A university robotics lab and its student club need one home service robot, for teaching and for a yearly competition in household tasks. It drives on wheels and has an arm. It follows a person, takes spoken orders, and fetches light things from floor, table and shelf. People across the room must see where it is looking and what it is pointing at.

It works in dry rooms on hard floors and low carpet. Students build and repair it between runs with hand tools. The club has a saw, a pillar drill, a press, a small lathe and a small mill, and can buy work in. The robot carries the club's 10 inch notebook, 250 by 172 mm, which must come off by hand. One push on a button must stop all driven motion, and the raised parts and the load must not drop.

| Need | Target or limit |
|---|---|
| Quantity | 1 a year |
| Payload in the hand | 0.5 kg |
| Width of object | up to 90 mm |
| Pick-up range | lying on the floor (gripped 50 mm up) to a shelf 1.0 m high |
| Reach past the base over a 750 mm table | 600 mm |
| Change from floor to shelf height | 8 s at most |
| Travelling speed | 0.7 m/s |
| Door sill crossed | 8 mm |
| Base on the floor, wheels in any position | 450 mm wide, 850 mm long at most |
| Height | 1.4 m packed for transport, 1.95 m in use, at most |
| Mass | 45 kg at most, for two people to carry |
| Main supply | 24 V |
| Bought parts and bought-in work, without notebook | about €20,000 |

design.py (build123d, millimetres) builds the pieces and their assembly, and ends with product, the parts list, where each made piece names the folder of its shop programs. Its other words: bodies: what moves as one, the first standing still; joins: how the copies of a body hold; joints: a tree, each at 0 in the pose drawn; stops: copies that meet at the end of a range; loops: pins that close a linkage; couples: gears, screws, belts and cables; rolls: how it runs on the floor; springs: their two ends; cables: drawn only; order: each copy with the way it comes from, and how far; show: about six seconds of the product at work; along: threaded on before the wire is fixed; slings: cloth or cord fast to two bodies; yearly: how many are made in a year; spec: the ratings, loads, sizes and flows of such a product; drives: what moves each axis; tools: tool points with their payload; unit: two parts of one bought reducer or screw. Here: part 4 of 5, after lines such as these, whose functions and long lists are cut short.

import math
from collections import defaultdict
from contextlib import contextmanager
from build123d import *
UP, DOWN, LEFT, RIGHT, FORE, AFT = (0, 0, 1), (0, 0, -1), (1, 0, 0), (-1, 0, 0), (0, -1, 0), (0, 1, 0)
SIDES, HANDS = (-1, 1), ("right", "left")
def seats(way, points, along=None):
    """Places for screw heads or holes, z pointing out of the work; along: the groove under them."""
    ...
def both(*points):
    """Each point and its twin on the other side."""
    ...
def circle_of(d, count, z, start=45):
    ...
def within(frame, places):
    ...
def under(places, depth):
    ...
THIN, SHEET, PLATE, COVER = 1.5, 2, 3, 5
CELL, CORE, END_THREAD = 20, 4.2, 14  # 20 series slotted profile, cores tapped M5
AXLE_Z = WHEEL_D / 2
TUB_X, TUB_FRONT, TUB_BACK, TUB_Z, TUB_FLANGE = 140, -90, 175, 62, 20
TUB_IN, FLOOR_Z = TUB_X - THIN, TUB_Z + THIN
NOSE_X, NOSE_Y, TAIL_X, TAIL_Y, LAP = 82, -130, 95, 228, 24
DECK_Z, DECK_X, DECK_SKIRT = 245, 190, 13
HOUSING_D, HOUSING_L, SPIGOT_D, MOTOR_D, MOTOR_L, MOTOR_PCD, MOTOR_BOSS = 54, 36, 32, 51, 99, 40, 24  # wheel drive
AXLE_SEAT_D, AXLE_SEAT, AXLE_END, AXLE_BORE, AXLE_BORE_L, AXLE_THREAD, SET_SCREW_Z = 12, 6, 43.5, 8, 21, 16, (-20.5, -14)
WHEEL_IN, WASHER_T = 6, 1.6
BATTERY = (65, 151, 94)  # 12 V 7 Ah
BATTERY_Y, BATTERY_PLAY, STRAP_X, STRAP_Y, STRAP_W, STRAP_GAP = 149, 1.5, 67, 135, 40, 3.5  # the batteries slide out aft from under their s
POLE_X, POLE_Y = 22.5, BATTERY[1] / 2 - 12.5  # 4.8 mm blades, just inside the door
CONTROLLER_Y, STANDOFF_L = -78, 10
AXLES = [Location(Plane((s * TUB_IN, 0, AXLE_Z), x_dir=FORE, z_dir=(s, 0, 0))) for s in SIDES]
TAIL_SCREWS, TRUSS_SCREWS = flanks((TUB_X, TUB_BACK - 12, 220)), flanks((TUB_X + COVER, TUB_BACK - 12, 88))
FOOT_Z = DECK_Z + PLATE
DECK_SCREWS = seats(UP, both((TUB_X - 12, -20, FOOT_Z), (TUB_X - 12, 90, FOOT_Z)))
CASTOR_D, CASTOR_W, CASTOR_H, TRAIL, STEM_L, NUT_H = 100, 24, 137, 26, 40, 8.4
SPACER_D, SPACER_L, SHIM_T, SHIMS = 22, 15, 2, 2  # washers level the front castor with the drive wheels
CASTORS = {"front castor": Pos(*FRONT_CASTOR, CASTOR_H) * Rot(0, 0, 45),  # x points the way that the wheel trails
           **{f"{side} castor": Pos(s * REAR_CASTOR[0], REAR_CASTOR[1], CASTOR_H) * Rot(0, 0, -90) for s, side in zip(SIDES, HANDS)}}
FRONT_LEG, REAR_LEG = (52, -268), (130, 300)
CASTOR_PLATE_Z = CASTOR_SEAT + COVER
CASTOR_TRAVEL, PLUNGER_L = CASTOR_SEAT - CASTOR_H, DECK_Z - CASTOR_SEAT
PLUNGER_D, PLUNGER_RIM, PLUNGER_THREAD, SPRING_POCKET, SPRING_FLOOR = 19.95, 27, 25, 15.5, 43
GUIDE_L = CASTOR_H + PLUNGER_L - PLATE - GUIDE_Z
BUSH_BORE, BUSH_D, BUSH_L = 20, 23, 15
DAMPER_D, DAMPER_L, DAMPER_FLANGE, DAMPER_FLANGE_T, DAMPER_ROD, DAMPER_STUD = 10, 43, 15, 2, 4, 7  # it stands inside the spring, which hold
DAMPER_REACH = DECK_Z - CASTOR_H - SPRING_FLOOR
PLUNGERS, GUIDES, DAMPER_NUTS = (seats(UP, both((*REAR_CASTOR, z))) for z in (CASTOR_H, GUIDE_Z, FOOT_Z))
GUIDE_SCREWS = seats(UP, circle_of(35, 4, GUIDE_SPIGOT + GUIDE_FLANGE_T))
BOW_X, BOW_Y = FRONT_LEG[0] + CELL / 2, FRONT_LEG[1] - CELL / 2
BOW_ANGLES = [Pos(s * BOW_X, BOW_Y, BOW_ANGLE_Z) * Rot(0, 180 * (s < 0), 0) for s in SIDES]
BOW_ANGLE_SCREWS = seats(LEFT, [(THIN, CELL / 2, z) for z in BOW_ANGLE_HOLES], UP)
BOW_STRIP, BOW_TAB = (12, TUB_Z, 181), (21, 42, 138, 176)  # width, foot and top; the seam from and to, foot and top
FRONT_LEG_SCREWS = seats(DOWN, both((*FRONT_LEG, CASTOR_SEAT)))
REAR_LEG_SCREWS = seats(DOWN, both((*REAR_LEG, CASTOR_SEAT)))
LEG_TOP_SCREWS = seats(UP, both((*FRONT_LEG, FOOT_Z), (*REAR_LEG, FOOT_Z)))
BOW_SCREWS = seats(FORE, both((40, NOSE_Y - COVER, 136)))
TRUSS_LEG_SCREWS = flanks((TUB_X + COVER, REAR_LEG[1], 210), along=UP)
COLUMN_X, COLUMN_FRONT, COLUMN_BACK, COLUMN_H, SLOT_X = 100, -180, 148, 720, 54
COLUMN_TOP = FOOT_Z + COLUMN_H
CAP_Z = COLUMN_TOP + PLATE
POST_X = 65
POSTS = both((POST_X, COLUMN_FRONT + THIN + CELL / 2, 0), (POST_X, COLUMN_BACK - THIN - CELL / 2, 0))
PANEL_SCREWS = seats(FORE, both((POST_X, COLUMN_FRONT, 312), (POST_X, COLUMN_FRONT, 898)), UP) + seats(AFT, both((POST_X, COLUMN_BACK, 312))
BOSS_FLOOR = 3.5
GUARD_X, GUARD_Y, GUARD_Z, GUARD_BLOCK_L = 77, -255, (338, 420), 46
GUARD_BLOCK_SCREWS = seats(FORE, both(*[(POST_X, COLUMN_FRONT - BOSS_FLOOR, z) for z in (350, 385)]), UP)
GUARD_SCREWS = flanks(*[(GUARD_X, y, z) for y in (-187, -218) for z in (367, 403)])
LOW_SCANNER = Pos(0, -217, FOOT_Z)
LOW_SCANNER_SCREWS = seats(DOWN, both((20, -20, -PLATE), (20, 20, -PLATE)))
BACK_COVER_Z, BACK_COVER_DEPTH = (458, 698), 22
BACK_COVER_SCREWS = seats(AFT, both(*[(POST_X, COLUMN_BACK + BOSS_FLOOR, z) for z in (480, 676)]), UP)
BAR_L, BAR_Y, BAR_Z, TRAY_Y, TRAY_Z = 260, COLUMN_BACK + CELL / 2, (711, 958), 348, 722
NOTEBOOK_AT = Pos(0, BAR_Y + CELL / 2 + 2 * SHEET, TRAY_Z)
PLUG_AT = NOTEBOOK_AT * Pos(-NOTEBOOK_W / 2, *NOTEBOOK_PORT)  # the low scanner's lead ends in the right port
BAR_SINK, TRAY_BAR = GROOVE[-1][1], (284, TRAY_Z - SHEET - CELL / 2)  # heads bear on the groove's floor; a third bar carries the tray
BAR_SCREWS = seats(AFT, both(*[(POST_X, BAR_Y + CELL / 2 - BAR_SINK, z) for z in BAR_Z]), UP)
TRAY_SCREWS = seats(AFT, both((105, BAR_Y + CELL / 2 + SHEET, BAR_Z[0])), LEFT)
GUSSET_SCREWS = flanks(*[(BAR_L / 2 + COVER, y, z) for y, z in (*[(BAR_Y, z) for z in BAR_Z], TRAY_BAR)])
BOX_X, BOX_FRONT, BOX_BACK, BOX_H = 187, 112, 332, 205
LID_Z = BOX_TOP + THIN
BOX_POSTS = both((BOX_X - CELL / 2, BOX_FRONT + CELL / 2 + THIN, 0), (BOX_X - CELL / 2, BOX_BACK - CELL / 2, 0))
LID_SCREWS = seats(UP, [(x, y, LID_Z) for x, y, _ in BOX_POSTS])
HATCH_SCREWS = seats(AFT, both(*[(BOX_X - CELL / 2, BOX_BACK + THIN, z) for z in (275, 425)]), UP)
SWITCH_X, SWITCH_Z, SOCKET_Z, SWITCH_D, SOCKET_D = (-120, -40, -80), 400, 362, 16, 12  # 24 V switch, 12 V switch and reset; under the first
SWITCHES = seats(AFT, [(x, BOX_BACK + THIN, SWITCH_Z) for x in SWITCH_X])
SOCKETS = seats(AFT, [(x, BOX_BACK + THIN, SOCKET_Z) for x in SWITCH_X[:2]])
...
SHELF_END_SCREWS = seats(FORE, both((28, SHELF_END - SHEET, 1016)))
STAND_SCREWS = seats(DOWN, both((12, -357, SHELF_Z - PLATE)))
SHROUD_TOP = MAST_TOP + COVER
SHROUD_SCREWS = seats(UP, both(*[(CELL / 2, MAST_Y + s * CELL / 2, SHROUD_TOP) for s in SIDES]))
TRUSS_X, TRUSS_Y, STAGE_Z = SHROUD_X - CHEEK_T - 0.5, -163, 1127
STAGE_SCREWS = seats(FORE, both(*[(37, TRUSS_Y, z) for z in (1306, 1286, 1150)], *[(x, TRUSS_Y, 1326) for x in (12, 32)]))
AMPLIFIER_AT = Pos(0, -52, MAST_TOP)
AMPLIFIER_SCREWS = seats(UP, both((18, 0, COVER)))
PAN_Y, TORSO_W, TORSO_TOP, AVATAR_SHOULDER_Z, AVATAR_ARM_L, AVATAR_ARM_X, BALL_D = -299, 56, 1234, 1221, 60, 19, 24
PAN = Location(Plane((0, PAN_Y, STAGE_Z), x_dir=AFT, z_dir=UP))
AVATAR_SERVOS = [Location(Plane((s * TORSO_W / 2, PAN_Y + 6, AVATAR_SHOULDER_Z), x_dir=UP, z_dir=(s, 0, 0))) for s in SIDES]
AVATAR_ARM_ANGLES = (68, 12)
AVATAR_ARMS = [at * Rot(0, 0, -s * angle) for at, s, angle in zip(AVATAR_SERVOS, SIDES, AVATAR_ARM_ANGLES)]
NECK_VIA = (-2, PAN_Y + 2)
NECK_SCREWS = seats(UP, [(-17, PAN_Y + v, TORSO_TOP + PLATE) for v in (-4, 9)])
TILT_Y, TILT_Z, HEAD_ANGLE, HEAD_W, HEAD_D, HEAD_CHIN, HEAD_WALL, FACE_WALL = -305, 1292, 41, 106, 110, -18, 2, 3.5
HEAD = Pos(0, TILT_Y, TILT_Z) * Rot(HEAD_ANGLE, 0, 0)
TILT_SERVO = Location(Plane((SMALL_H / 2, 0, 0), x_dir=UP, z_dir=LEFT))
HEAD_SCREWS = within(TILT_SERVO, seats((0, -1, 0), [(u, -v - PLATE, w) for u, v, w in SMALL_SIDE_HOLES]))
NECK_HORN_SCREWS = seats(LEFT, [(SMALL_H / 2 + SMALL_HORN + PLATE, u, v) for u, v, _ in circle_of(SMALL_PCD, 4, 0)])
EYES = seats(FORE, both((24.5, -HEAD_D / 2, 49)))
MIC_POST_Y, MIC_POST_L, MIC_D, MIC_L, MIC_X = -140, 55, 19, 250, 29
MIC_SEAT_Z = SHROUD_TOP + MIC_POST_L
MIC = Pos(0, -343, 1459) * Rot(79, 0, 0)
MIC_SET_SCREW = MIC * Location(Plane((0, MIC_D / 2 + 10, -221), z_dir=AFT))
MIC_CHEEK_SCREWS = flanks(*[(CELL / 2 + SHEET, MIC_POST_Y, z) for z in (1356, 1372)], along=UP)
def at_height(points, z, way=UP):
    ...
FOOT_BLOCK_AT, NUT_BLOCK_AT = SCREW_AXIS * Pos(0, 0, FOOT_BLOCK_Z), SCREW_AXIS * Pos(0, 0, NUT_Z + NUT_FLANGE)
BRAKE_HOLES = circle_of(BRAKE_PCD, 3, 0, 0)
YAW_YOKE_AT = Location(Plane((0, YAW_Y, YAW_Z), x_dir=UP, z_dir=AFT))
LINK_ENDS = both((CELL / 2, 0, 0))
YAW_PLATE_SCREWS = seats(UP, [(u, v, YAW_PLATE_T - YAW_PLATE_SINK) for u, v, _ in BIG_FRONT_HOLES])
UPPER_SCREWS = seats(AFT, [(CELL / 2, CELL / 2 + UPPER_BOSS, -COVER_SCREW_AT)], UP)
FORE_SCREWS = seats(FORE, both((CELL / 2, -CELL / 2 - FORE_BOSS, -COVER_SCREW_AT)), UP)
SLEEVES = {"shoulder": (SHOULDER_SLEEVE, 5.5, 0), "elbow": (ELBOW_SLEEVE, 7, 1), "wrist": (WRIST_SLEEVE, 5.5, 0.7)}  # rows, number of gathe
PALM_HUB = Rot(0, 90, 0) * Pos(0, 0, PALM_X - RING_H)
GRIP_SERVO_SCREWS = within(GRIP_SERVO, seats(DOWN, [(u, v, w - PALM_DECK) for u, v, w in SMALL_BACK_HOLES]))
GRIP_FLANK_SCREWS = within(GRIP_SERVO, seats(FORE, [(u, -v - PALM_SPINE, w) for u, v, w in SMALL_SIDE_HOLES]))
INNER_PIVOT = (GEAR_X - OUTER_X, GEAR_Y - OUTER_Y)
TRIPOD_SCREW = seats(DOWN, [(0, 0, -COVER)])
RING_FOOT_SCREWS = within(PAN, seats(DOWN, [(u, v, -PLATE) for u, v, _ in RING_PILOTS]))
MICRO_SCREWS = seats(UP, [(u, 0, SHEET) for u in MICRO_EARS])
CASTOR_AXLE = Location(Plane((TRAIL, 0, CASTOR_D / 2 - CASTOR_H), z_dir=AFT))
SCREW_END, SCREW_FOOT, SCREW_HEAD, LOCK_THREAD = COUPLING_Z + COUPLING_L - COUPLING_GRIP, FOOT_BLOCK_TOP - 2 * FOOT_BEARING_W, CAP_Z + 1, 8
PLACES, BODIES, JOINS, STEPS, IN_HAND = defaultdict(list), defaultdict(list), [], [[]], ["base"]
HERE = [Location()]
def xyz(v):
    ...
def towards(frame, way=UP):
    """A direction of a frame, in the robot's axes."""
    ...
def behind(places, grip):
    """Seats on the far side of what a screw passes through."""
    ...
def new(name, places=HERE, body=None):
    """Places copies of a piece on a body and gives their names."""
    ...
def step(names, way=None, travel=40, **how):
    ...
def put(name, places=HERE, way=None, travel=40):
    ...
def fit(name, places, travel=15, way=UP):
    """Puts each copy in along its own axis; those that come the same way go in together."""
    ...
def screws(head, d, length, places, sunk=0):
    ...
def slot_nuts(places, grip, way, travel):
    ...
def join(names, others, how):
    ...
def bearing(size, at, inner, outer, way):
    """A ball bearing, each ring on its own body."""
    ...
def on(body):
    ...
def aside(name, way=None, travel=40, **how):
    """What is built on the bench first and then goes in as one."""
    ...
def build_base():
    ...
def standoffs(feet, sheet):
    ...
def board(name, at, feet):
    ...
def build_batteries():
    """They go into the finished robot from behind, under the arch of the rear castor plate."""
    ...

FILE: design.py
def build_lift():
    put("Spine post", [Pos(s * SPINE_X, SPINE_Y, FOOT_Z) for s in SIDES], UP)
    screws("Button", 5, 12, at_height(SPINE_ENDS, DECK_Z, DOWN))
    put("Nut strip", RAILS, UP, COLUMN_H)
    slot_nuts(LIFT_BRACKET_SCREWS, PLATE, UP, COLUMN_H)
    slot_nuts(LIMIT_SCREWS, 7, UP, COLUMN_H)
    fit("Rail", RAILS)
    screws("Cap", 3, 10, [rail * Pos(u, 0, RAIL_SEAT) for rail in RAILS for u in RAIL_HOLES])  # the right rail leads; the left one's are tightened later, as the carriage is run along it
    fit("Limit switch", LIMIT_SCREWS)
    screws("Button", 4, 12, LIMIT_SCREWS)
    with on("lift"):
        put("Rail block", BLOCKS, UP, 500)
    with aside("lift drive", AFT, 70):
        put("Foot block", [FOOT_BLOCK_AT])
        with aside("ball screw", UP, 50), on("lift screw"):
            screw = step(new("Ball screw", [SCREW_AXIS]) + new("Ball nut", [SCREW_AXIS * Pos(0, 0, NUT_Z)], "lift"))[:1]
            with on("base"):
                put("Foot cover", [SCREW_AXIS * Pos(0, 0, FOOT_BLOCK_TOP)], DOWN, 50)
            for k in (1, 0):
                at = [SCREW_AXIS * Pos(0, 0, SCREW_FOOT + k * FOOT_BEARING_W)]
                join(step(new("Inner ring 7000", at) + new("Outer ring 7000", at, "base"), DOWN, 50)[:1], screw, "press")  # the cover clamps the outer rings
            put("Lock nut", [SCREW_AXIS * Pos(0, 0, SCREW_FOOT)], DOWN)
            at = [SCREW_AXIS * Pos(0, 0, SCREW_HEAD)]
            join(step(new("Inner ring 608", at) + new("Outer ring 608", at, "base"), UP)[:1], screw, "press")  # the screw's foot stands on the anvil
        screws("Button", 3, 8, within(SCREW_AXIS, at_height(FOOT_COVER_HOLES, FOOT_BLOCK_TOP + PLATE)))
        with on("lift screw"):
            put("Coupling", [SCREW_AXIS * Pos(0, 0, COUPLING_Z)], DOWN)
        with aside("lift motor", DOWN, 70):
            put("Lift bracket")
            motor = [SCREW_AXIS * Pos(0, 0, LIFT_MOTOR_Z)]
            step(new("Lift motor", motor) + new("Lift motor shaft", motor, "lift screw"), DOWN)
            screws("Button", 3, 8, LIFT_MOTOR_SCREWS)
        screws("Button", 5, 10, FOOT_BLOCK_SCREWS)
        with on("lift screw"):
            screws("Set", 4, 6, within(SCREW_AXIS * Pos(0, 0, COUPLING_Z), COUPLING_SCREWS))
        with on("lift"):
            put("Nut block", [NUT_BLOCK_AT], UP, 360)
            screws("Cap", 4, 16, within(SCREW_AXIS, at_height(NUT_HOLES, NUT_Z, DOWN)))
    screws("Button", 4, 8, LIFT_BRACKET_SCREWS)
    join(fit("Buffer", seats(DOWN, both((CELL / 2, MAST_Y + CELL / 2, FOOT_Z))), way=DOWN), ["Adapter plate-1"], "glue")
    with on("lift"):
        with aside("mast", FORE, 200):
            put("Mast", [Pos(0, MAST_Y, CARRIAGE_Z[0])])
            slot_nuts(MAST_SCREWS, CARRIAGE_T, DOWN, 170)
            put("Carriage plate", way=AFT)
            screws("Button", 4, 10, MAST_SCREWS)
        screws("Cap", 3, 10, CARRIAGE_SCREWS)
        put("Chain bracket", way=AFT)
        screws("Cap", 4, 55, NUT_BLOCK_SCREWS)


def build_column():
    adapter = put("Adapter plate")
    join(fit("Clinch nut", behind(UNIT_SCREWS, 2 * PLATE), 6), adapter, "press")
    standoffs(BOARD_FEET, PLATE)
    build_lift()
    posts = put("Corner post", [Pos(x, y, FOOT_Z) for x, y, _ in POSTS], UP)
    join(put("Cable duct", [DUCT_AT], FORE, 20), posts[-1:], "glue")
    put("Housing post", [Pos(x, y, FOOT_Z) for x, y, _ in BOX_POSTS], UP)
    screws("Button", 5, 12, at_height(POSTS + BOX_POSTS, DECK_Z, DOWN))
    for places, grip in ((PANEL_SCREWS[:2] + PANEL_SCREWS[4:], THIN), (GUARD_BLOCK_SCREWS + BACK_COVER_SCREWS, THIN + BOSS_FLOOR), (PANEL_SCREWS[2:4], THIN), (BAR_SCREWS, THIN + CELL - BAR_SINK)):
        slot_nuts(places, grip, UP, COLUMN_H)
    with aside("top plate", path=[[0, HEAD_WAY_OFFSET, 0], [0, 0, 390]]):
        plate = put("Top plate")
        join(fit("Grommet", at_height([BRAKE_VIA], CAP_Z)), plate, "snap")
        join(fit("Buffer", seats(UP, both((SPINE_X, (MAST_BACK + CARRIAGE_Y) / 2, COLUMN_TOP))), way=DOWN), plate, "glue")
    screws("Button", 5, 12, at_height(POSTS + SPINE_ENDS[2:], CAP_Z))
    put("Head block", [SCREW_AXIS * Pos(0, 0, CAP_Z)], UP)
    screws("Cap", 5, 25, at_height(SPINE_ENDS[:2], CAP_Z + HEAD_BLOCK[2]))
    brake = SCREW_AXIS * Pos(0, 0, CAP_Z + HEAD_BLOCK[2])
    step(new("Brake", [brake]) + new("Brake rotor", [brake], "lift screw"), UP)
    screws("Cap", 3, 30, within(brake, at_height(BRAKE_HOLES, BRAKE_L)))
    put("Brake hood", way=UP, travel=50)
    screws("Button", 3, 6, HOOD_SCREWS)
    step(new("Low scanner", [LOW_SCANNER]) + new("Low scanner rim", [LOW_SCANNER]), UP)
    screws("Button", 3, 8, within(LOW_SCANNER, LOW_SCANNER_SCREWS))


def castor(name):
    at = CASTORS[name]
    wheel = [at * CASTOR_AXLE]
    return (new("Castor head", [at]) + new("Castor fork", [at], f"{name} fork") + new("Castor cap", [at], f"{name} fork")
            + new("Castor wheel", wheel, f"{name} wheel") + new("Castor tyre", wheel, f"{name} wheel"))


def front_castor():
    at = CASTORS["front castor"]
    with aside("front castor", DOWN, 50):
        step(castor("front castor"))
        fit("Castor spacer", [at], 45)
        for k in range(SHIMS):
            fit("Castor shim", [at * Pos(0, 0, SPACER_L + k * SHIM_T)], 30)
    fit("Stem nut", [at * Pos(0, 0, CASTOR_PLATE_Z - CASTOR_H)], 20)


def rear_castor(side, guide_at, at):
    with aside(f"{side} castor guide", UP):
        guide = put("Castor guide", [guide_at])
        for z, way in ((0, DOWN), (GUIDE_L - BUSH_L, UP)):
            join(put("Guide bush", [guide_at * Pos(0, 0, z)], way, 25), guide, "press")
    screws("Button", 3, 10, within(guide_at, GUIDE_SCREWS))
    floor = [at * Pos(0, 0, SPRING_FLOOR)]
    with on(f"{side} plunger"):
        put("Castor plunger", [at], UP, 90)
        step(castor(f"{side} castor"), DOWN, 50)
        step(new("Damper", floor) + new("Damper rod", floor, "base"), UP, 55)
        put("Castor spring", under(floor, -DAMPER_FLANGE_T), UP, 75)


def build_castors():
    angle_screws = [angle * at for angle in BOW_ANGLES for at in BOW_ANGLE_SCREWS]
    with aside("front castor frame", DOWN, 120):
        put("Front castor plate")
        front_castor()
        put("Castor leg", [Pos(x, y, CASTOR_PLATE_Z) for x, y, _ in both((*FRONT_LEG, 0))], UP)
        screws("Button", 5, 12, FRONT_LEG_SCREWS)
        slot_nuts(angle_screws, THIN, UP, 90)
    screws("Button", 4, 10, BOW_SCREWS)
    with aside("rear castors", DOWN, 30):
        put("Rear castor plate")
        put("Castor leg", [Pos(x, y, CASTOR_PLATE_Z) for x, y, _ in both((*REAR_LEG, 0))], UP)
        screws("Button", 5, 12, REAR_LEG_SCREWS)
        slot_nuts(TRUSS_LEG_SCREWS, COVER, UP, 110)
        for side, guide, plunger in zip(HANDS, GUIDES, PLUNGERS):
            rear_castor(side, guide, plunger)
    screws("Button", 5, 12, LEG_TOP_SCREWS)
    fit("Damper nut", DAMPER_NUTS)
    angles = fit("Bow angle", BOW_ANGLES, 20, LEFT)
    screws("Button", 4, 6, angle_screws)
    for s, angle in zip(SIDES, angles):
        step(new("Castor truss", [flank(s, TUB_X, COVER)]), path=[[s * 6, 0, 0], [0, 0, -5], [s * 20, 0, 0]])
        join(put("Bow cheek", [flank(s, BOW_X + THIN, COVER)], (s, 0, 0), 20), [angle], "glue")  # plastic sheet on metal is glued with double-sided tape
    screws("Button", 4, 10, TRUSS_SCREWS + TRUSS_LEG_SCREWS)
    join(put("Bow strip", [Pos(s * (BOW_X + THIN + COVER + BOW_STRIP[0] / 2), NOSE_Y - SHEET, 0) for s in SIDES], FORE, 10), ["Front wall-1"], "glue")
    join(angles, put("Bow plate", [Pos(0, BOW_Y - THIN - COVER, 0)], FORE), "glue")


def flank(side, x, t):
    """The place of a flat piece, t thick, that lies on the outside of a flank at x."""
    return Pos(x if side > 0 else -x - t, 0, 0)


def servo(size, at, driven):
    return new(f"{size} servo", [at]) + new(f"{size} horn", [at], driven)


def back_of(frame):
    return frame * Pos(0, 0, -BIG_H / 2) * Rot(180, 0, 0)


def idler_bearing(frame, case, fork):
    """The bearing opposite a large servo's horn is pressed into its fork on the bench, from inside, up to its flange."""
    _, outer = bearing("688", back_of(frame) * Pos(0, 0, IDLER_STEP), case, IN_HAND[-1], towards(frame))
    join([outer], fork, "press")


def idler_pin(frame, case):
    with on(case):
        fit("Idler pin", [back_of(frame)], 18)
        screws("Button", 3, 20, [back_of(frame) * Pos(0, 0, IDLER_END)])


def fasten(frames, grip, fork):
    """Two dowels and six screws hold a cheek on a horn."""
    top, pin, screw = BIG_HORN + grip, *((14, 14) if grip > 6 else (10, 10) if grip > PLATE else (10, 8))
    join(fit(f"Dowel {DOWEL_D}x{pin}", [frame * at for frame in frames for at in on_horn(HORN_DOWELS, top - pin)], 20), fork, "glue")  # retaining compound
    screws("Button", 3, screw, [frame * at for frame in frames for at in on_horn(HORN_HOLES, top)])


def limb(name, frame, length, web, size, driven, cover_screws, boss):
    """Bar, cover, clamp and the next joint's servo, on a link's yoke."""
    down, end = towards(frame, DOWN), frame * Pos(0, 0, -length)
    put(f"{name} bar", [end * Pos(0, 0, CLAMP_WEB) * Rot(0, 0, 90)], down)
    screws("Button", 5, 12, within(frame, at_height(LINK_ENDS, YOKE_T - web)))
    slot_nuts(within(frame, cover_screws), boss, down, 80)
    put(f"{name} cover", [frame], down, 110)
    screws("Button", 4, boss + 5, within(frame, cover_screws), 20)
    put("Servo clamp", [end], down)
    screws("Button", 5, 12, within(end, at_height(LINK_ENDS, CLAMP_WEB - SHEET, DOWN)))
    step(new(f"{size} servo", [end * LINK_SERVO]) + new(f"{size} horn", [driven[1] * LINK_SERVO], driven[0]), down, 60)
    screws("Button", 3, 8, within(end * LINK_SERVO, side_screws(SHEET)))


def roll_unit(at, driven, name, grip, via=None):
    """A small servo whose horn carries a hub in a thin bearing. Ring, bearing and hub are pressed together first, and centre themselves on the horn before the ring is screwed down."""
    out = towards(at)
    with aside(f"{driven} ring", out):
        ring = put(name, [at])
        if via:
            join(fit("Slit grommet", within(at, seats(UP, [via]))), ring, "snap")
        with aside(f"{driven} hub", out, 15):
            hub = step(new("Servo hub", [at], driven))
            join(bearing("6804", at * Pos(0, 0, RING_H - THIN_BEARING_W), driven, IN_HAND[-1], out), hub + ring, "press")
    screws("Cap", 2.5, 8 if grip < 5 else 12, within(at, at_height(SMALL_FRONT_HOLES, grip)))


def hub_screws(at, travel, slide=None):
    """Four screws and their common washer clamp a printed piece to a hub."""
    step(new("Hub washer", [at * Pos(0, 0, RING_H + HUB_WALL)]), path=[*([xyz(slide)] if slide else []), xyz(Vector(towards(at)) * travel)])
    screws("Cap", 2, 18, under(within(at, HUB_SCREWS_AT), -SHEET), travel)


def pins(points, holder, frame=HAND):
    for x, y, z in points:
        s = 1 if z > 0 else -1
        join(fit("Pin", within(frame, seats((0, 0, s), [(x, y, z - s * PIN_L / 2)])), 45), holder, "press")


def build_gripper():
    fore, up = towards(HAND, LEFT), towards(HAND)
    palm = put("Palm", [HAND], fore)
    hub_screws(HAND * PALM_HUB, PALM_END - PALM_X, Vector(towards(HAND, AFT)) * 15)
    pivots = [HAND * Pos(GEAR_X, s * GEAR_Y, GEAR_Z) * Rot(0, 0, s * LINK_ANGLE) for s in SIDES]
    step(new("Grip servo", [HAND * GRIP_SERVO]) + new("Grip horn", [pivots[1] * Pos(0, 0, -SMALL_HORN)], "left inner link"), fore, 60)
    screws("Button", 2.5, 8, within(HAND, GRIP_SERVO_SCREWS + GRIP_FLANK_SCREWS))
    with on("right inner link"):
        put("Idle link", pivots[:1], fore, 60)
    pins([(GEAR_X, -GEAR_Y, GEAR_Z + PLATE / 2)], palm)
    with on("left inner link"):
        step(new("Drive link", pivots[1:]), path=[xyz(Vector(up) * 5), xyz(Vector(fore) * 70)])
        screws("Cap", 2, 5, within(pivots[1], seats(UP, circle_of(SMALL_PCD, 4, PLATE))))
    heights = [s * (PALM_H - 3) for s in SIDES]
    for s, side in zip(SIDES, HANDS):
        out, knuckle = towards(HAND, (0, s, 0)), HAND * Pos(OUTER_X + LINK_REACH.X, s * (OUTER_Y + LINK_REACH.Y), 0)
        with on(f"{side} finger"):
            with aside(f"{side} finger", fore, 40):
                finger_ = put(f"{side.title()} finger", [knuckle])
                face = knuckle * Pos(0, s * FINGER_FACE, 0) * Rot(180 * (s > 0), 0, 0)
                plate = fit("Finger plate", [face], way=AFT)
                screws("Tapping", 2.9, 9.5, within(face, seats(AFT, [(x, SHEET, z) for x, z in FINGER_SCREWS])))
                join(fit("Finger pad", [face * Pos(0, SHEET, 0)], way=AFT), plate, "glue")
            pins([(INNER_PIVOT[0], s * INNER_PIVOT[1], GEAR_Z + PLATE / 2)], finger_, knuckle)
        with on(f"{side} outer link"):
            put("Outer link", [HAND * Pos(OUTER_X, s * OUTER_Y, 0) * Rot(0, 0, s * LINK_ANGLE) * Rot(180 * (s < 0), 0, 0)], out)
        pins([(OUTER_X, s * OUTER_Y, z) for z in heights], palm)
        with on(f"{side} finger"):
            pins([(0, 0, z) for z in heights], finger_, knuckle)


def build_arm():
    step(servo("Large", YAW_SERVO, "shoulder"))
    foot = YAW_SERVO * Pos(0, 0, BIG_H / 2)
    with aside("yaw bearing", UP):
        plate = put("Yaw bearing plate", [foot])
        with aside("yaw hub", UP, 15):
            hub = step(new("Yaw hub", [YAW_SERVO], "shoulder"))
            join(bearing("6706", foot * Pos(0, 0, YAW_PLATE_T - YAW_BEARING_W), "shoulder", "lift", DOWN), hub + plate, "press")
    screws("Cap", 3, 10, within(foot, YAW_PLATE_SCREWS), YAW_PLATE_SINK)
    for s in SIDES:
        put("Shoulder cheek", [flank(s, CELL, PLATE)], (s, 0, 0))
    screws("Button", 3, 8, within(YAW_SERVO, side_screws(PLATE)))
    horns = [UPPER * Pos(x, 0, 0) * Rot(0, 0, 180 * (x < 0)) * LINK_SERVO for x in (-BIG_H / 2, BIG_H / 2)]
    with on("shoulder"):
        with aside("shoulder", FORE, 60):
            fork = put("Yaw yoke", [YAW_YOKE_AT])
            idler_bearing(YAW_SERVO, "lift", fork)
            with aside("pitch servos", FORE):  # back to back, on one dowel
                step(new("Large servo", PITCH_SERVOS[:1]) + new("Large horn", horns[:1], "upper arm"))
                fit(f"Dowel {IDLER_D}x{2 * IDLER_PILOT}", [back_of(PITCH_SERVOS[0]) * Pos(0, 0, -IDLER_PILOT)])
                step(new("Large servo", PITCH_SERVOS[1:]) + new("Large horn", horns[1:], "upper arm"), LEFT, 15)
            screws("Button", 3, 8, YAW_WEB_SCREWS)
        idler_pin(YAW_SERVO, "lift")
        fasten([YAW_SERVO], YAW_HUB_TOP + PLATE - BIG_HORN, fork)
    with on("upper arm"):
        with aside("upper arm", towards(UPPER, DOWN), 90):
            fork = put("Shoulder yoke", [UPPER])
            limb("Upper arm", UPPER, UPPER_L, SHOULDER_WEB, "Large", ("forearm", FOREARM), UPPER_SCREWS, UPPER_BOSS)
        put("Horn shim", [horn * Pos(0, 0, BIG_HORN) for horn in horns], FORE)
        fasten(horns, YOKE_T + HORN_SHIM, fork)
    with on("forearm"):
        with aside("forearm", towards(FOREARM, DOWN), 60):
            fork = put("Elbow yoke", [FOREARM])
            idler_bearing(FOREARM * LINK_SERVO, "upper arm", fork)
            limb("Forearm", FOREARM, FORE_L, ELBOW_WEB, "Wrist", ("wrist", WRIST), FORE_SCREWS, FORE_BOSS)
        idler_pin(FOREARM * LINK_SERVO, "upper arm")
        fasten([FOREARM * LINK_SERVO], YOKE_T, fork)
    with on("wrist"):
        with aside("wrist", towards(WRIST, DOWN), 60):
            fork = put("Wrist yoke", [WRIST])
            idler_bearing(WRIST * LINK_SERVO, "forearm", fork)
            step(servo("Small", WRIST * ROLL_SERVO, "hand"), towards(WRIST, DOWN))
            screws("Button", 2.5, 6, within(WRIST, ROLL_SCREWS))
            roll_unit(WRIST * ROLL_SERVO, "hand", "Wrist ring", WRIST_FLANGE, WRIST_VIA)
        idler_pin(WRIST * LINK_SERVO, "forearm")
        fasten([WRIST * LINK_SERVO], PLATE, fork)
    with on("hand"):
        build_gripper()


def depth_camera(at):
    step(new("Depth camera", [at]) + new("Camera window", [at]) + new("Camera lens", [at]), towards(at))
    screws("Tripod", "1/4", 10, within(at, TRIPOD_SCREW))

def build_sensors():
    for places, grip in ((CHEEK_SCREWS, PLATE), (CAMERA_BRACKET_SCREWS, COVER), (SCANNER_BRACKET_SCREWS, PLATE), (SHELF_SCREWS, COVER)):
        slot_nuts(places, grip, UP, 520)
    with aside("low camera", FORE, 120):
        put("Camera bracket")
        depth_camera(LOW_CAMERA)
    screws("Button", 4, 10, CAMERA_BRACKET_SCREWS)
    with aside("top scanner", FORE, 120):
        put("Scanner bracket")
        put("Top scanner", [TOP_SCANNER], UP)
        screws("Button", 3, 8, within(TOP_SCANNER, TOP_SCANNER_SCREWS))
    screws("Button", 4, 8, SCANNER_BRACKET_SCREWS)
    put("Sensor shelf", way=FORE, travel=130)
    screws("Button", 4, 10, SHELF_SCREWS)
    put("Shelf end", way=FORE, travel=70)
    screws("Tapping", 2.9, 9.5, SHELF_END_SCREWS)
    with aside("top camera", UP):
        put("Camera stand")
        depth_camera(TOP_CAMERA)
    screws("Tapping", 2.9, 13, STAND_SCREWS)


def build_avatar():
    with aside("avatar pan", UP, 50):
        step(servo("Small", PAN, "avatar"))
        roll_unit(PAN, "avatar", "Bearing ring", RING_H - RING_SINK)
    screws("Button", 3, 10, RING_FOOT_SCREWS)
    with on("avatar"):
        put("Torso", way=UP)
        hub_screws(PAN, TORSO_TOP - STAGE_Z)
        for side, at, arm in zip(HANDS, AVATAR_SERVOS, AVATAR_ARMS):
            output = step(new("Micro servo", [at]) + new("Micro output", [at], f"{side} pointer"), towards(at), 25)[1:]
            screws("Tapping", 2.2, 6.5, within(at, MICRO_SCREWS))
            with on(f"{side} pointer"):
                with aside(f"{side} pointer", towards(at), 15):
                    pointer = join(put("Avatar arm", [arm]), output, "press")  # the spline's teeth bite into the nylon, and a screw holds it on
                    join(fit("Avatar hand", [arm * Pos(-AVATAR_ARM_L, 0, AVATAR_ARM_X)], way=RIGHT), pointer, "glue")
                screws("Cap", 2, 6, [arm * Pos(0, 0, 16)], 8)
        with aside("neck", UP):
            neck = put("Neck bracket")
            join(fit("Slit grommet", at_height([NECK_VIA], TORSO_TOP + PLATE)), neck, "snap")
        screws("Tapping", 2.9, 9.5, NECK_SCREWS)
    with on("head"):
        step(servo("Grip", HEAD * TILT_SERVO, "avatar"), RIGHT)
    with on("avatar"):
        screws("Cap", 2, 5, within(HEAD, NECK_HORN_SCREWS))
    with on("head"):
        head = put("Head", [HEAD], towards(HEAD), 70)
        screws("Button", 2.5, 6, within(HEAD, HEAD_SCREWS), HEAD_D / 2)
        join(fit("Eye", within(HEAD, EYES)), head, "glue")


def build_head():
    with aside("shroud", UP, 250):
        put("Head shroud")
        put("Amplifier", [AMPLIFIER_AT], DOWN, 100)
        screws("Button", 3, 10, within(AMPLIFIER_AT, AMPLIFIER_SCREWS))
        put("Microphone post", [Pos(0, MIC_POST_Y, SHROUD_TOP)], UP)
        screws("Button", 5, 16, at_height([(0, MIC_POST_Y)], MAST_TOP, DOWN))
        put("Avatar stage", way=FORE, travel=200)
        screws("Tapping", 2.9, 9.5, STAGE_SCREWS)
        build_avatar()
    screws("Button", 5, 16, SHROUD_SCREWS)
    slot_nuts(MIC_CHEEK_SCREWS, SHEET, UP, 60)
    for s in SIDES:
        put("Microphone cheek", [flank(s, CELL / 2, SHEET)], (s, 0, 0))
    screws("Button", 4, 6, MIC_CHEEK_SCREWS)
    with aside("microphone holder", UP):
        holder = put("Microphone holder")
        join(fit("Insert", [MIC_SET_SCREW]), holder, "press")  # melted in with a hot iron
    screws("Button", 5, 12, at_height([(0, MIC_POST_Y)], MIC_SEAT_Z + PLATE), 50)
    fit("Microphone", [MIC], 70)
    screws("Set", 4, 10, [MIC_SET_SCREW], 8)


def build_covers():
    for s, side in zip(SIDES, HANDS):
        with aside(f"{side} panel", (s, 0, 0), 60):
            panel = put(f"{side.title()} panel")
            join(put("Window pane", [flank(s, COLUMN_X - 2 * THIN, THIN)], (-s, 0, 0), 60), panel, "glue")
    screws("Button", 4, 6, PANEL_SCREWS)
    screws("Button", 4, 10, DECK_SCREWS)
    put("Guard block", [Pos(s * POST_X, 0, 0) for s in SIDES], FORE)
    screws("Button", 4, 10, GUARD_BLOCK_SCREWS, GUARD_BLOCK_L)
    put("Guard", way=FORE, travel=80)
    screws("Tapping", 2.9, 9.5, GUARD_SCREWS)
    for name, places in (("Battery pack", [PACK_AT]), ("Lift driver", [DRIVER_AT]), ("Contactor", CONTACTORS_AT)):
        put(name, places, UP, 220)
    screws("Button", 4, 8, UNIT_SCREWS)
    board("Power board", BOARD_AT, BOARD_FEET)
    slot_nuts(HATCH_SCREWS, THIN, UP, BOX_H)
    with aside("housing lid", UP, 220):
        lid = put("Housing lid")
        join(fit("Cord grip", at_height([LID_VIA], LID_Z)), lid, "snap")
        step([copy for name in ("Stop base", "Stop lid", "Stop collar", "Stop head") for copy in new(name, [STOP_AT])], UP)
        step(new("USB hub", [HUB_AT]) + new("Hub lamp", [HUB_AT]), UP)
        join(fit("Bus adapter", [ADAPTER_AT]), lid, "glue")
        screws("Button", 4, 8, within(STOP_AT, STOP_SCREWS) + within(HUB_AT, HUB_SCREWS))
    screws("Button", 5, 12, LID_SCREWS)
    with aside("housing hatch", path=[[0, 5, 0], [0, 0, 8], [0, 45, 0]]):
        put("Housing hatch")
        fit("Main switch", SWITCHES[:2], 30)
        fit("Reset button", SWITCHES[2:], 30)
        fit("Pack socket", SOCKETS[:1], 30)
        fit("Switch nut", behind(SWITCHES + SOCKETS[:1], THIN), 30)
        fit("Base socket", SOCKETS[1:], 30)
        fit("Panel fuse", FUSES, FUSE_L + 5)
        fit("Socket nut", behind(SOCKETS[1:] + FUSES, THIN), FUSE_L + 5)
    screws("Button", 4, 6, HATCH_SCREWS)
    for k, (s, side) in enumerate(zip(SIDES, HANDS)):
        with aside(f"{side} fender", (s, 0, 0), 100):
            fender = put(f"{side.title()} fender")
            join(put("Fender insert", [Pos(s * sum(FENDER_WINDOW_X) / 2, 0, 0)], (-s, 0, 0), 70), fender, "glue")
        join([f"Housing post-{k + 1}", f"Housing post-{k + 3}"], put("Housing side", [flank(s, BOX_X, COVER)], (s, 0, 0)), "glue")
    screws("Tapping", 2.9, 9.5, FENDER_SCREWS)
    put("Back cover", way=AFT)
    screws("Button", 4, 10, BACK_COVER_SCREWS, BACK_COVER_DEPTH)
    put("Holder bar", [Location(Plane((-BAR_L / 2, BAR_Y, z), x_dir=DOWN, z_dir=LEFT)) for z in BAR_Z], AFT)
    screws("Button", 4, 20, BAR_SCREWS, BAR_SINK)
    put("Holder back", [Pos(0, BAR_Y - COVER / 2, 0)], LEFT, BAR_L + 10)
    for s, at in zip(SIDES, TRAY_SCREWS):
        slot_nuts([at], SHEET, (s, 0, 0), 40)
    tray = put("Notebook tray", way=AFT, travel=140)
    screws("Button", 4, 6, TRAY_SCREWS)
    for s in SIDES:
        put("Holder gusset", [flank(s, BAR_L / 2, COVER)], (s, 0, 0))
    put("Holder bar", [Location(Plane((-BAR_L / 2, *TRAY_BAR), x_dir=DOWN, z_dir=LEFT))], DOWN)
    screws("Button", 5, 16, GUSSET_SCREWS)
    notebook = join(put("Notebook", [NOTEBOOK_AT], AFT, 190), tray, "glue")  # hook tape, so that it comes off by hand
    join(put("Angle plug", [PLUG_AT], RIGHT, 22), notebook, "press")  # the port's springs grip it, and it is pushed in by hand


def build_wheels():
    for side, axle in zip(HANDS, AXLES):
        with on(f"{side} wheel"):
            step(new("Wheel hub", [axle]) + new("Tyre", [axle]), towards(axle), 50)
            fit("Wheel washer", [axle * Pos(0, 0, AXLE_END + 0.5)])
            screws("Button", 6, 12, [axle * Pos(0, 0, AXLE_END + 0.5 + WASHER_T)])


def build_sleeves():
    """Each sleeve is sewn from two halves, put on from either side of the arm."""
    slings = []
    for joint, body, other, cuffs in (("shoulder", "shoulder", "upper arm", ["Yaw yoke-1", "Upper arm cover-1"]), ("elbow", "upper arm", "forearm", ["Upper arm cover-1", "Forearm cover-1"]),
                                      ("wrist", "wrist", "forearm", ["Wrist ring-1", "Forearm cover-1"])):
        with on(body):
            halves = [put(f"{side.title()} {joint} sleeve", way=(s, 0, 0), travel=80)[0] for s, side in zip(SIDES, HANDS)]
        join(halves[:1], halves[1:], "sew")
        for half in halves:
            join(cuffs, [half], "glue")  # hook tape
            slings.append([half, body, other])
    return slings


BODIES["base"] = []
build_base()
with aside("column", UP, 30):
    build_column()
build_castors()
with on("lift"):
    build_sensors()
    with aside("arm", FORE, 130):
        build_arm()
    screws("Button", 4, 8, CHEEK_SCREWS)
    build_head()
put("Cable chain", way=UP, travel=520)
screws("Button", 3, 6, CHAIN_FIXED_SCREWS)
with on("lift"):
    screws("Button", 3, 6, CHAIN_MOVING_SCREWS)
build_covers()
build_wheels()
build_batteries()
SLINGS = [["Cable chain-1", "base", "lift"], *build_sleeves()]
with on("hand"):
    put("Canister", [HAND * Pos(GRIP_X, 0, CAN_FOOT)], towards(HAND, LEFT), 90)


def copies(name, part):
    return [at * part for at in PLACES[name]]


# ================================================================ the product
SHEET_METAL, BAR, PROFILE, NYLON = "aluminium 5052-H32", "aluminium 6061-T6", "aluminium 6063-T6", "PA12"
BARE, WHITE, BLACK, RED, YELLOW, ORANGE = "aluminium", "#f0efec paint", "#151517 paint", "#a81d16 paint", "#e8a317 paint", "#ee7f16 plastic"
WHITE_SHEET, DARK, RUBBER, STEEL, CLOTH_BLACK = "#f0efec plastic", "#18181a plastic", "black rubber", "steel", "#101113 fabric"
PITCH = {2: 0.4, 2.5: 0.45, 3: 0.5, 4: 0.7, 5: 0.8, 6: 1, TRIPOD_D: 1.27, 10: 1.5, SOCKET_D: 1, SWITCH_D: 1}

MADE = [(SHEET_METAL, RED, "Base tub, Front wall, Rear wall, Battery door"),
        (SHEET_METAL, YELLOW, "Deck"),
        (SHEET_METAL, WHITE, "Left panel, Right panel, Top plate, Housing lid, Housing hatch"),
        (SHEET_METAL, BLACK, "Guard, Shoulder cheek, Yaw yoke, Shoulder yoke, Elbow yoke, Wrist yoke, Servo clamp, Camera bracket, Scanner bracket, Drive link, Idle link, Neck bracket, Notebook tray"),
        (SHEET_METAL, BARE, "Battery strap, Axle tie, Bearing retainer, Adapter plate, Front castor plate, Bow angle, Rear castor plate, Lift bracket, Foot cover, Carriage plate, Chain bracket, Finger plate, Shelf end, Hub washer, Avatar stage, Microphone cheek"),
        ("mild steel S235", "zinc steel", "Nut strip"),
        (PROFILE, BARE, "Castor leg, Corner post, Spine post, Housing post, Holder bar, Mast, Upper arm bar, Forearm bar, Microphone post"),
        (BAR, BARE, "Axle housing, Castor spacer, Castor guide, Foot block, Head block, Nut block, Idler pin, Servo hub, Yaw hub"),
        ("spring steel", STEEL, "Castor spring"),
        ("stainless steel 304", "stainless steel", "Horn shim"),
        ("steel C45", STEEL, "Axle"),
        (BAR, "black anodised aluminium", "Castor plunger, Yaw bearing plate, Bearing ring, Wrist ring"),
        ("ABS", WHITE_SHEET, "Battery frame, Castor truss, Bow cheek, Bow strip, Bow plate, Holder back, Holder gusset, Housing side"),
        ("acrylic", "#77787c plastic", "Window pane"),
        ("acrylic", "#f2d013 plastic", "Eye"),
        ("foam", "#202022 foam", "Finger pad, Battery pad"),
        (NYLON, RED, "Sonar ring"),
        (NYLON, WHITE, "Left fender, Right fender, Back cover, Brake hood, Sensor shelf, Head shroud, Microphone holder, Avatar hand"),
        (NYLON, BLACK, "Fender insert, Guard block, Upper arm cover, Forearm cover, Palm, Outer link, Left finger, Right finger, Camera stand, Torso"),
        (NYLON, "#333336 paint", "Head"),
        (NYLON, "#ee9a1c paint", "Avatar arm"),
        ("fabric", CLOTH_BLACK, ", ".join(f"{side.title()} {joint} sleeve" for joint in SLEEVES for side in HANDS)),
        ("FR4", "green plastic", "Power board")]


def threads(places, d, depth, male=False, pitch=None):
    return [{"male": male, "d": d, "pitch": pitch or PITCH[d], "from": xyz(at.position), "to": xyz((at * Pos(0, 0, -depth)).position)} for at in places]


def unit(name, *parts):
    """The pieces of a bought unit, each as (piece, finish, grams) or with its threads."""
    return {piece: {"bought": name, "finish": finish, "grams": grams, **({"threads": rest[0]} if rest else {})} for piece, finish, grams, *rest in parts}


CASE_THREADS = threads(side_screws(0) + seats(UP, BIG_FRONT_HOLES) + seats(DOWN, [(0, 0, IDLER_PILOT - BIG_H / 2)]), 3, BIG_THREAD)
HORN_THREADS = threads(on_horn(HORN_HOLES, BIG_HORN), 3, BIG_THREAD)
SMALL_CASE_THREADS = threads(seats(UP, SMALL_FRONT_HOLES) + seats(DOWN, SMALL_BACK_HOLES), 2.5, 6) + threads(seats(FORE, [(u, -v, w) for u, v, w in SMALL_SIDE_HOLES]), 2.5, 4)
SMALL_HORN_THREADS = threads(seats(UP, circle_of(SMALL_PCD, 4, SMALL_HORN)), 2, 2.6)
# Set screws, wheel screws, the rear castors' stems, their dampers' nuts and all screws of arm and lift go in with medium threadlocker, which has no join of its own
STANDARD = {"Cap": "ISO4762", "Button": "ISO7380", "Set": "ISO4026", "Tapping": "TAPPING"}
PIECES = {
    **{name: {"folder": name.lower().replace(" ", "_"), "material": material, "finish": finish} for material, finish, names in MADE for name in names.split(", ")},
    **{name: {"bought": f"{STANDARD[name.split()[0]]} {name.split()[-1]}", "finish": "stainless steel"} for name in PLACES if name.split()[0] in STANDARD},
    **{name: {"bought": f"BEARING {name.split()[-1]}"} for name in PLACES if name.startswith(("Inner ring", "Outer ring")) and name.endswith(("608", "6804", "6902"))},
    **{f"Dowel {DOWEL_D}x{length}": {"bought": f"pull dowel pin DIN 7979 D, hardened and ground, {DOWEL_D} m6 x {length}, with an M{DOWEL_PULL} thread and an air flat", "finish": STEEL, "grams": round(0.1 * length - 0.2, 1),
                                     "threads": threads([Pos(0, 0, length)], DOWEL_PULL, DOWEL_PULL_L)} for length in DOWEL_LENGTHS},
    "Dowel 8x14": {"bought": "ISO2338 8x14"},
    "Stem nut": {"bought": "ISO7040 M10"}, "Damper nut": {"bought": "ISO4032 M3"}, "Castor shim": {"bought": "ISO7089 M10"}, "Clinch nut": {"bought": "CLINCH M4"}, "Insert": {"bought": "INSERT M4x8"}, "Buffer": {"bought": f"FOOT 10x{BUFFER_H}"},
    **unit(f"grooved pin ISO 8745 {PIN_D} x {PIN_L}, half length", ("Pin", STEEL, 2)),
    **unit("flanged ball bearing F688, 8 x 16 x 5", ("Inner ring 688", STEEL, 1.4), ("Outer ring 688", STEEL, 2.9)),
    **unit("thin ball bearing 6706, 30 x 37 x 4", ("Inner ring 6706", STEEL, 3.2), ("Outer ring 6706", STEEL, 4.4)),
    **unit("camera screw 1/4-20 UNC x 10", ("Tripod screw 1/4x10", STEEL, 3, threads(HERE, TRIPOD_D, 10, True))),
    **unit("T-slot nut with spring ball, 20 series, slot 6, M4", ("Slot nut", "zinc steel", 2, threads([Pos(0, 0, -0.2)], 4, 4.6))),
    **unit("hexagon standoff M3 x 10", ("Standoff", "brass", 2, threads([Pos(0, 0, STANDOFF_L)], 3, STANDOFF_L))),
    **unit("parallel key DIN 6885 A 4 x 4 x 20", ("Key", STEEL, 2.4)),
    **unit("large washer DIN 9021 M6", ("Wheel washer", "zinc steel", 3)),
    **unit("angular contact bearing 7000", ("Inner ring 7000", STEEL, 8), ("Outer ring 7000", STEEL, 12)),
    **unit("brushed DC motor 12 V 35 W with 38:1 gearbox and 500 count encoder", ("Gearmotor", "#2b2b2e paint", 620, threads(seats(UP, circle_of(MOTOR_PCD, 4, 0)), 4, 8)), ("Gearmotor shaft", STEEL, 15)),
    **unit("foam-filled wheel 195 x 47, keyed hub", ("Wheel hub", "#d9961a plastic", 230), ("Tyre", RUBBER, 650)),
    **unit("sealed lead battery 12 V 7 Ah", ("Battery", DARK, 2200)),
    **unit("blade fuse 15 A in a push-on holder for a 4.8 mm terminal", ("Battery fuse", "#b01c18 plastic", 6)),
    **unit("USB wheel controller 12 V 2 x 10 A, separate logic and motor supplies, with 20 A fuse, enable, encoder and serial inputs", ("Wheel controller", "green plastic", 130)),
    **unit("sonar ranging board 12 V, serial, for eight electrostatic transducers: 200 V bias, 400 V bursts", ("Sonar board", "green plastic", 30)),
    **unit("USB loudspeaker 56 mm 5 V 2 W, with its amplifier", ("Speaker", DARK, 40)),
    **unit("electrostatic sonar transducer 38 mm", ("Sonar", "brass", 8)),
    **unit("swivel castor 100 x 24, M10 stem, 60 kg", ("Castor head", "zinc steel", 60, threads([Pos(0, 0, STEM_L)], 10, STEM_L, True)), ("Castor fork", "#26262a paint", 140),
           ("Castor cap", ORANGE, 12), ("Castor wheel", DARK, 45), ("Castor tyre", "#6b6e73 rubber", 65)),
    **unit("wrapped plain bush 20 x 23 x 15, PTFE lined", ("Guide bush", STEEL, 11)),
    **unit("flanged oil damper 10 x 45, stroke 20, 1 N s/mm inward up to 300 N, free outward", ("Damper", "nickel", 13), ("Damper rod", STEEL, 5, threads([Pos(0, 0, DAMPER_REACH + DAMPER_STUD)], 3, DAMPER_STUD, True))),
    **unit("miniature profile rail 15 x 700 with two blocks", ("Rail", STEEL, 700), ("Rail block", STEEL, 59, threads(seats(UP, BLOCK_HOLES), 3, 4.6))),
    **unit("ball screw 12 x 10, ends machined", ("Ball screw", STEEL, 520, threads([Pos(0, 0, SCREW_FOOT)], 10, LOCK_THREAD, True, 1)), ("Ball nut", STEEL, 110)),
    **unit("bearing lock nut M10 x 1", ("Lock nut", "blackened steel", 6, threads(HERE, 10, 7, pitch=1))),
    **unit("Oldham coupling 20 x 25, solid disc, 1.2 N m, for 1 mm of offset, with set screws, bores 5 and 8", ("Coupling", BARE, 16, threads(under(COUPLING_SCREWS[:1], -2), 4, 7.5) + threads(under(COUPLING_SCREWS[1:], -0.5), 4, 6))),
    **unit("brushless motor 24 V 60 W, 0.28 N m, with encoder", ("Lift motor", "#2b2b2e paint", 680, threads(seats(UP, circle_of(LIFT_MOTOR_HOLES * math.sqrt(2), 4, 0)), 3, 6)), ("Lift motor shaft", STEEL, 5)),
    **unit("power-off brake 24 V 5 W, 0.5 N m", ("Brake", "blackened steel", 200), ("Brake rotor", STEEL, 20)),
    **unit("flat inductive limit switch 24 V, 4 mm range", ("Limit switch", DARK, 12)),
    "Grommet": {"bought": "rubber grommet for a 6 mm hole, 6 x 4, 3 mm panel", "material": "rubber", "finish": RUBBER, "grams": 0.3, "flexible": True},
    "Slit grommet": {"bought": "slit rubber grommet for a 12 mm hole, 12 x 8, 3 mm panel", "material": "rubber", "finish": RUBBER, "grams": 0.8, "flexible": True},
    "Cable duct": {"bought": "self-adhesive cable trunking 25 x 25 with snap-on lid", "material": "PVC", "finish": WHITE_SHEET, "grams": 58},
    "Cord grip": {"bought": "snap-in cord grip for a 5 mm cord, panel to 2 mm", "material": "PA6", "finish": DARK, "grams": 1},
    "Cable chain": {"bought": "cable chain 32 x 22, bend radius 40, end brackets with tie combs", "material": "PA6", "finish": DARK, "grams": 260, "flexible": True},
    **unit("bus servo 24 V, metal case, 500:1, power-off brake, absolute encoder: 5.6 N m continuous at 0.9 A, 13 N m peak at 2.1 A", ("Large servo", DARK, 322, CASE_THREADS), ("Large horn", BARE, 18, HORN_THREADS)),
    **unit("bus servo 24 V, metal case, 300:1, power-off brake, absolute encoder: 2.8 N m continuous at 0.8 A, 6 N m peak at 1.7 A", ("Wrist servo", DARK, 232, CASE_THREADS), ("Wrist horn", BARE, 18, HORN_THREADS)),
    **unit("bus servo 24 V, 350:1, absolute encoder: 0.8 N m continuous, 4 N m stall at 0.9 A", ("Small servo", DARK, 77, SMALL_CASE_THREADS), ("Small horn", BARE, 5, SMALL_HORN_THREADS)),
    **unit("bus servo 24 V, 700:1, power-off brake, absolute encoder: 1.5 N m continuous, 4 N m peak at 0.6 A", ("Grip servo", DARK, 105, SMALL_CASE_THREADS), ("Grip horn", BARE, 5, SMALL_HORN_THREADS)),
    **unit("micro bus servo 5 V, 0.18 N m stall at 0.8 A", ("Micro servo", DARK, 11), ("Micro output", "brass", 1, threads([Pos(0, 0, 13)], 2, 5))),
    **unit("USB depth camera 5 V 2.5 W", ("Depth camera", "#232427 plastic", 200, threads(seats(DOWN, [(0, 0, 0)]), TRIPOD_D, 8)), ("Camera window", "#07080a plastic", 3), ("Camera lens", "#07080a plastic", 1)),
    **unit("laser scanner 12 V 8 W, 270 degrees, 30 m", ("Low scanner", DARK, 200, threads(under(LOW_SCANNER_SCREWS, PLATE), 3, 7)), ("Low scanner rim", ORANGE, 10)),
    **unit("USB laser scanner 5 V 2.5 W, 240 degrees, 5.6 m", ("Top scanner", DARK, 160, threads(under(TOP_SCANNER_SCREWS, PLATE), 3, 7))),
    **unit("shotgun microphone 19 x 250", ("Microphone", "#1c1c1e paint", 110)),
    **unit("USB microphone amplifier 5 V", ("Amplifier", DARK, 130, threads(under(AMPLIFIER_SCREWS, COVER), 3, 7))),
    **unit("notebook computer 10 inch, 250 x 172, with its own battery", ("Notebook", DARK, 1100)),
    **unit("angled USB-A plug, moulded on its lead", ("Angle plug", WHITE_SHEET, 7)),
    **unit("emergency stop station 68 x 68, 40 mm head, 2 NC 24 V 3 A", ("Stop base", "#bdbdb8 plastic", 70, threads(under(STOP_SCREWS, THIN), 4, 8)), ("Stop lid", "#f0c414 plastic", 50),
           ("Stop collar", DARK, 20), ("Stop head", "#d2201c plastic", 15)),
    **unit("industrial USB hub, 13 ports, 24 V 20 W", ("USB hub", "#2c2e33 plastic", 150, threads(under(HUB_SCREWS, THIN), 4, 8)), ("Hub lamp", "#2a4cff plastic", 0.1)),
    **unit("USB to servo bus adapter, half duplex", ("Bus adapter", DARK, 9)),
    **unit("lithium pack 24 V 6 Ah, 30 A, with protection and thermistor", ("Battery pack", "#22408a plastic", 1050)),
    **unit("USB brushless driver 24 V 5 A, 10 A peak, with brake output and limit inputs", ("Lift driver", BARE, 90)),
    **unit("mini contactor, 3 poles of 20 A at 24 V DC and a mirror contact, coil 24 V 3 W", ("Contactor", "#4a4c50 plastic", 180)),
    **unit("latching push switch 16 mm, 24 V 5 A", ("Main switch", "stainless steel", 14, threads(HERE, SWITCH_D, 12, True))),
    **unit("push button 16 mm, 24 V 3 A", ("Reset button", "stainless steel", 12, threads(HERE, SWITCH_D, 12, True))),
    **unit("panel nut M16 x 1", ("Switch nut", "stainless steel", 3, threads([Pos(0, 0, 3)], SWITCH_D, 3))),
    **unit("keyed circular socket GX16, 3 sleeve contacts, M16 neck, 7 A", ("Pack socket", "nickel", 10, threads(HERE, SWITCH_D, 12, True))),
    **unit("charging socket for a 5.5 x 2.1 plug, M12 neck, 2 A", ("Base socket", DARK, 2.6, threads(HERE, SOCKET_D, 14, True))),
    **unit("fuse 2 A slow, 5 x 20, in a panel holder, M12 neck", ("Panel fuse", DARK, 5, threads(HERE, SOCKET_D, 12, True))),
    **unit("panel nut M12 x 1", ("Socket nut", "nickel", 2, threads([Pos(0, 0, 4.3)], SOCKET_D, 4.3))),
    "Canister": {"bought": "snack canister 68 x 140", "finish": "#c81e1e plastic", "grams": 70, "prop": True},
}


def hinge(name, parent, body, frame, limits=None, way=UP, **more):
    return {"name": name, "type": "hinge", "on": parent, "moves": body, "at": xyz(frame.position), "axis": towards(frame, way), **({"range": list(limits)} if limits else {}), **more}


def drive(joint, unit_, number, rated, peak, speed, output=None, **more):
    """Torques at the joint in N m, speed in degrees a second; on the lift, N and mm."""
    moving = output or f"{unit_.split()[0]} horn"
    return {"joint": joint, "by": [f"{unit_}-{number}", f"{moving}-{number}"], "rated": rated, "peak": peak, "speed": speed, **more}


KNUCKLES = [HAND * Pos(OUTER_X + LINK_REACH.X, s * (OUTER_Y + LINK_REACH.Y), 0) for s in SIDES]
JOINTS = [
    *[hinge(f"{side} wheel", "base", f"{side} wheel", Pos(s * TUB_X, 0, AXLE_Z), way=LEFT) for s, side in zip(SIDES, HANDS)],
    *[{"name": f"{side} plunger", "type": "slide", "on": "base", "moves": f"{side} plunger", "at": xyz((guide * Pos(0, 0, GUIDE_L / 2)).position), "axis": list(UP), "range": [0, CASTOR_TRAVEL], "holds_by": "load"}
      for side, guide in zip(HANDS, GUIDES)],
    *[hinge(f"{name} swivel", parent, f"{name} fork", at) for (name, at), parent in zip(CASTORS.items(), ("base", "right plunger", "left plunger"))],
    *[hinge(f"{name} wheel", f"{name} fork", f"{name} wheel", at * CASTOR_AXLE) for name, at in CASTORS.items()],
    {"name": "lift", "type": "slide", "on": "base", "moves": "lift", "at": [0, RAIL_Y, sum(BLOCK_Z) / 2], "axis": list(UP), "range": [-LIFT_DOWN, LIFT_UP]},
    hinge("lift screw", "base", "lift screw", SCREW_AXIS * Pos(0, 0, NUT_Z)),
    hinge("shoulder yaw", "lift", "shoulder", YAW_SERVO, (-90, 90)),
    hinge("shoulder pitch", "shoulder", "upper arm", UPPER, (-SHOULDER_ANGLE, 135 - SHOULDER_ANGLE), RIGHT),  # it ends short of the camera; while the shoulder is yawed the controller allows 95 from plumb
    hinge("elbow", "upper arm", "forearm", FOREARM, (-ELBOW_ANGLE, 135 - ELBOW_ANGLE), RIGHT),
    hinge("wrist pitch", "forearm", "wrist", WRIST, (-90 - WRIST_ANGLE, 90 - WRIST_ANGLE), RIGHT),
    hinge("wrist roll", "wrist", "hand", WRIST * ROLL_SERVO, (-150, 150)),
    hinge("gripper", "hand", "left inner link", HAND * Pos(GEAR_X, GEAR_Y, GEAR_Z), (GRIP_SHUT, GRIP_OPEN)),
    hinge("right inner link", "hand", "right inner link", HAND * Pos(GEAR_X, -GEAR_Y, GEAR_Z), (-GRIP_OPEN, -GRIP_SHUT)),
    *[hinge(f"{side} outer link", "hand", f"{side} outer link", HAND * Pos(OUTER_X, s * OUTER_Y, 0)) for s, side in zip(SIDES, HANDS)],
    *[hinge(f"{side} finger", f"{side} outer link", f"{side} finger", at) for side, at in zip(HANDS, KNUCKLES)],
    hinge("avatar pan", "lift", "avatar", PAN, (-90, 90)),
    hinge("head tilt", "avatar", "head", HEAD, (-30 - HEAD_ANGLE, 60 - HEAD_ANGLE), LEFT),
    *[hinge(f"{side} pointer", "avatar", f"{side} pointer", Pos(at.position), (-60 - angle, 120 - angle), RIGHT) for side, at, angle in zip(HANDS, AVATAR_SERVOS, AVATAR_ARM_ANGLES)],  # the controller allows less while the head is bowed
]
DRIVES = [
    *[drive(f"{side} wheel", "Gearmotor", k, 4, 8, 470, "Gearmotor shaft") for k, side in enumerate(HANDS, 1)],
    drive("lift", "Lift motor", 1, 150, 300, 100, "Lift motor shaft", brake=True),  # the slot in the column is open, so the driver lowers the mast by its own weight alone, 80 N, and stops when it lags
    drive("shoulder yaw", "Large servo", 1, 5.6, 13, 60, brake=True),
    drive("shoulder pitch", "Large servo", 2, 11.2, 26, 45, brake=True),  # the sum of servos 2 and 3, back to back; a drive names only one
    drive("elbow", "Large servo", 4, 5.6, 13, 60, brake=True),
    drive("wrist pitch", "Wrist servo", 1, 2.8, 6, 90, brake=True),
    drive("wrist roll", "Small servo", 1, 0.8, 4, 90),
    drive("gripper", "Grip servo", 1, 1.5, 4, 30, brake=True),  # 8.3 N a pad, which hold twice the payload at a friction of 0.6
    drive("avatar pan", "Small servo", 2, 0.8, 4, 90),
    drive("head tilt", "Grip servo", 2, 1.5, 4, 30, brake=True),
    *[drive(f"{side} pointer", "Micro servo", k, 0.06, 0.18, 300, "Micro output") for k, side in enumerate(HANDS, 1)],
]


def cable(d, *runs, finish=RUBBER):
    """A cable through runs of points, each run as (body, point, point, ...)."""
    points = [(body, Vector(p)) for body, *run in runs for p in run]
    ways = [(b[1] - a[1]) * (b[1] - a[1]).length for a, b in zip(points, points[1:])]
    return {"d": d, "finish": finish, "through": [[body, xyz(p), xyz((a + b).normalized())] for (body, p), a, b in zip(points, [ways[0], *ways], [*ways, ways[-1]])]}


def spots(frame, *points):
    return [(frame * Pos(p)).position for p in points]


def plug(name, rise=45, shift=(0, 0)):
    """Above a plug of the power board, and in it."""
    u, v, _ = Vector(BOARD_PLUGS[name]) + Vector(shift)
    return spots(BOARD_AT, (u, v, rise), (u, v, PLUG_TOP))


def fuse_inlet(at):
    return spots(at, (0, 0, -FUSE_L - 10), (0, 0, 1 - FUSE_L))


def hub_port(k, drop=45):
    return spots(HUB_AT, (*HUB_PORTS[k], 9), (*HUB_PORTS[k], -drop))


def pole(number, k, s, rise=18):
    """Above a contactor's terminal, and in it; s is 1 for the rear row."""
    return spots(CONTACTORS_AT[number], *[(CONTACTOR_POLES[k], s * CONTACTOR_ROW, CONTACTOR_DECK + w) for w in (rise, -5)])

def switched_rail(k, s):
    """A 24 V rail leaves the board, passes pole k of one contactor and then of the other, and comes back to the same row of the plug."""
    row, x = s * RAIL_PLUG_PITCH / 2, CONTACTOR_POLES[k]
    out = [*plug("contactors", 40, (-RAIL_PLUG_PITCH / 2, row))[::-1], (-80, 298 + row, 330), (0, 268 + row, 336), (53 + x, 252 + row, 334), *pole(0, k, -1, 22)]
    link = [*pole(0, k, 1, 30)[::-1], (87 + x, 296 + 2 * row, 344), *pole(1, k, 1, 30)]
    back = [*pole(1, k, -1, 30)[::-1], (81 + x, 262 + row, 350), (0, 284 + row, 346), (-72, 310 + row, 340), *plug("contactors", 45, (RAIL_PLUG_PITCH / 2, row))]
    return [cable(4.5, ("base", *way), finish="red rubber") for way in (out, link, back)]


def back_socket(frame, s, out=13):
    """Behind one of the two sockets in a large servo's back, and in it."""
    return spots(frame, *[(BACK_SOCKET[0], s * BACK_SOCKET[1], w - BIG_H / 2) for w in (-out, BUS_PLUG[2])])


def lane(k, z):
    return (-30, -80 - 4.5 * k, z)


def trunk(k, d, start, *ends):
    """From the rear housing up the duct, over the chain, round the right spine post and onto the mast. In the chain, lanes 0 to 4 lie side by side, and 5 to 8 inside them."""
    x, r = (5 * k - 10, CHAIN_R + 4.5) if k < 5 else (6.5 * (k - 6.5), CHAIN_R - 4)
    u, v = 6 * (k % 3 - 1), 6 * (k // 3 - 1)
    bend = [(x, CHAIN_Y + r * math.cos(a), CHAIN_Z + r * math.sin(a)) for a in (math.radians(45 * n) for n in range(5))]
    low = 628 + 4.5 * k
    return cable(d, ("base", *start, (16 + u, 185, 372 + v), (32 + u, 128 + v, 374 + v), (56 + u, 112 + v, 402), *spots(DUCT_AT, *[(u, v, w) for w in (-5, 60, DUCT_L - 60, DUCT_L - 15, DUCT_L + 10)]),
                     (x + 8, CHAIN_Y + r + 3, 930), (x, CHAIN_Y + r, 965), (x, CHAIN_Y + r, 1020), *bend[:3]),
                 ("lift", *bend[3:], (x, CHAIN_Y - r, 1100), (x, CHAIN_Y - r, 740), (x, CHAIN_Y - r, CARRIAGE_Z[1] - 6), (x - 18, CHAIN_Y - r, low + 2), (-62, 0, low), (-72, -30, low), (-70, -70, low),
                  (-48, lane(k, 0)[1] - 10, low + 20), lane(k, 720), *ends[0]), *ends[1:])


POLE_Z, TERMINAL, HEADER = FLOOR_Z + BATTERY[2] + 6, (CONTROLLER_Y + 30, FLOOR_Z + STANDOFF_L + 13), (CONTROLLER_Y - 30, FLOOR_Z + STANDOFF_L + 9)
POLES, DRIVER_TOP = BATTERY_Y + POLE_Y, FOOT_Z + DRIVER[2]
COIL = [(r * math.cos(a), r * math.sin(a), RING_H - 2.3) for r, a in ((31 - 8 * k / 13, math.radians(25 - 580 * k / 13)) for k in range(14))]  # winds and unwinds with the wrist's roll
ELBOW_SERVO, WRIST_SERVO = UPPER * Pos(0, 0, -UPPER_L) * LINK_SERVO, FOREARM * Pos(0, 0, -FORE_L) * LINK_SERVO
PITCH_SOCKET = (YAW_Y - SHOULDER_REACH - BIG_W / 2 + BUS_PLUG[2], SHOULDER_Z - FLANK_SOCKET)
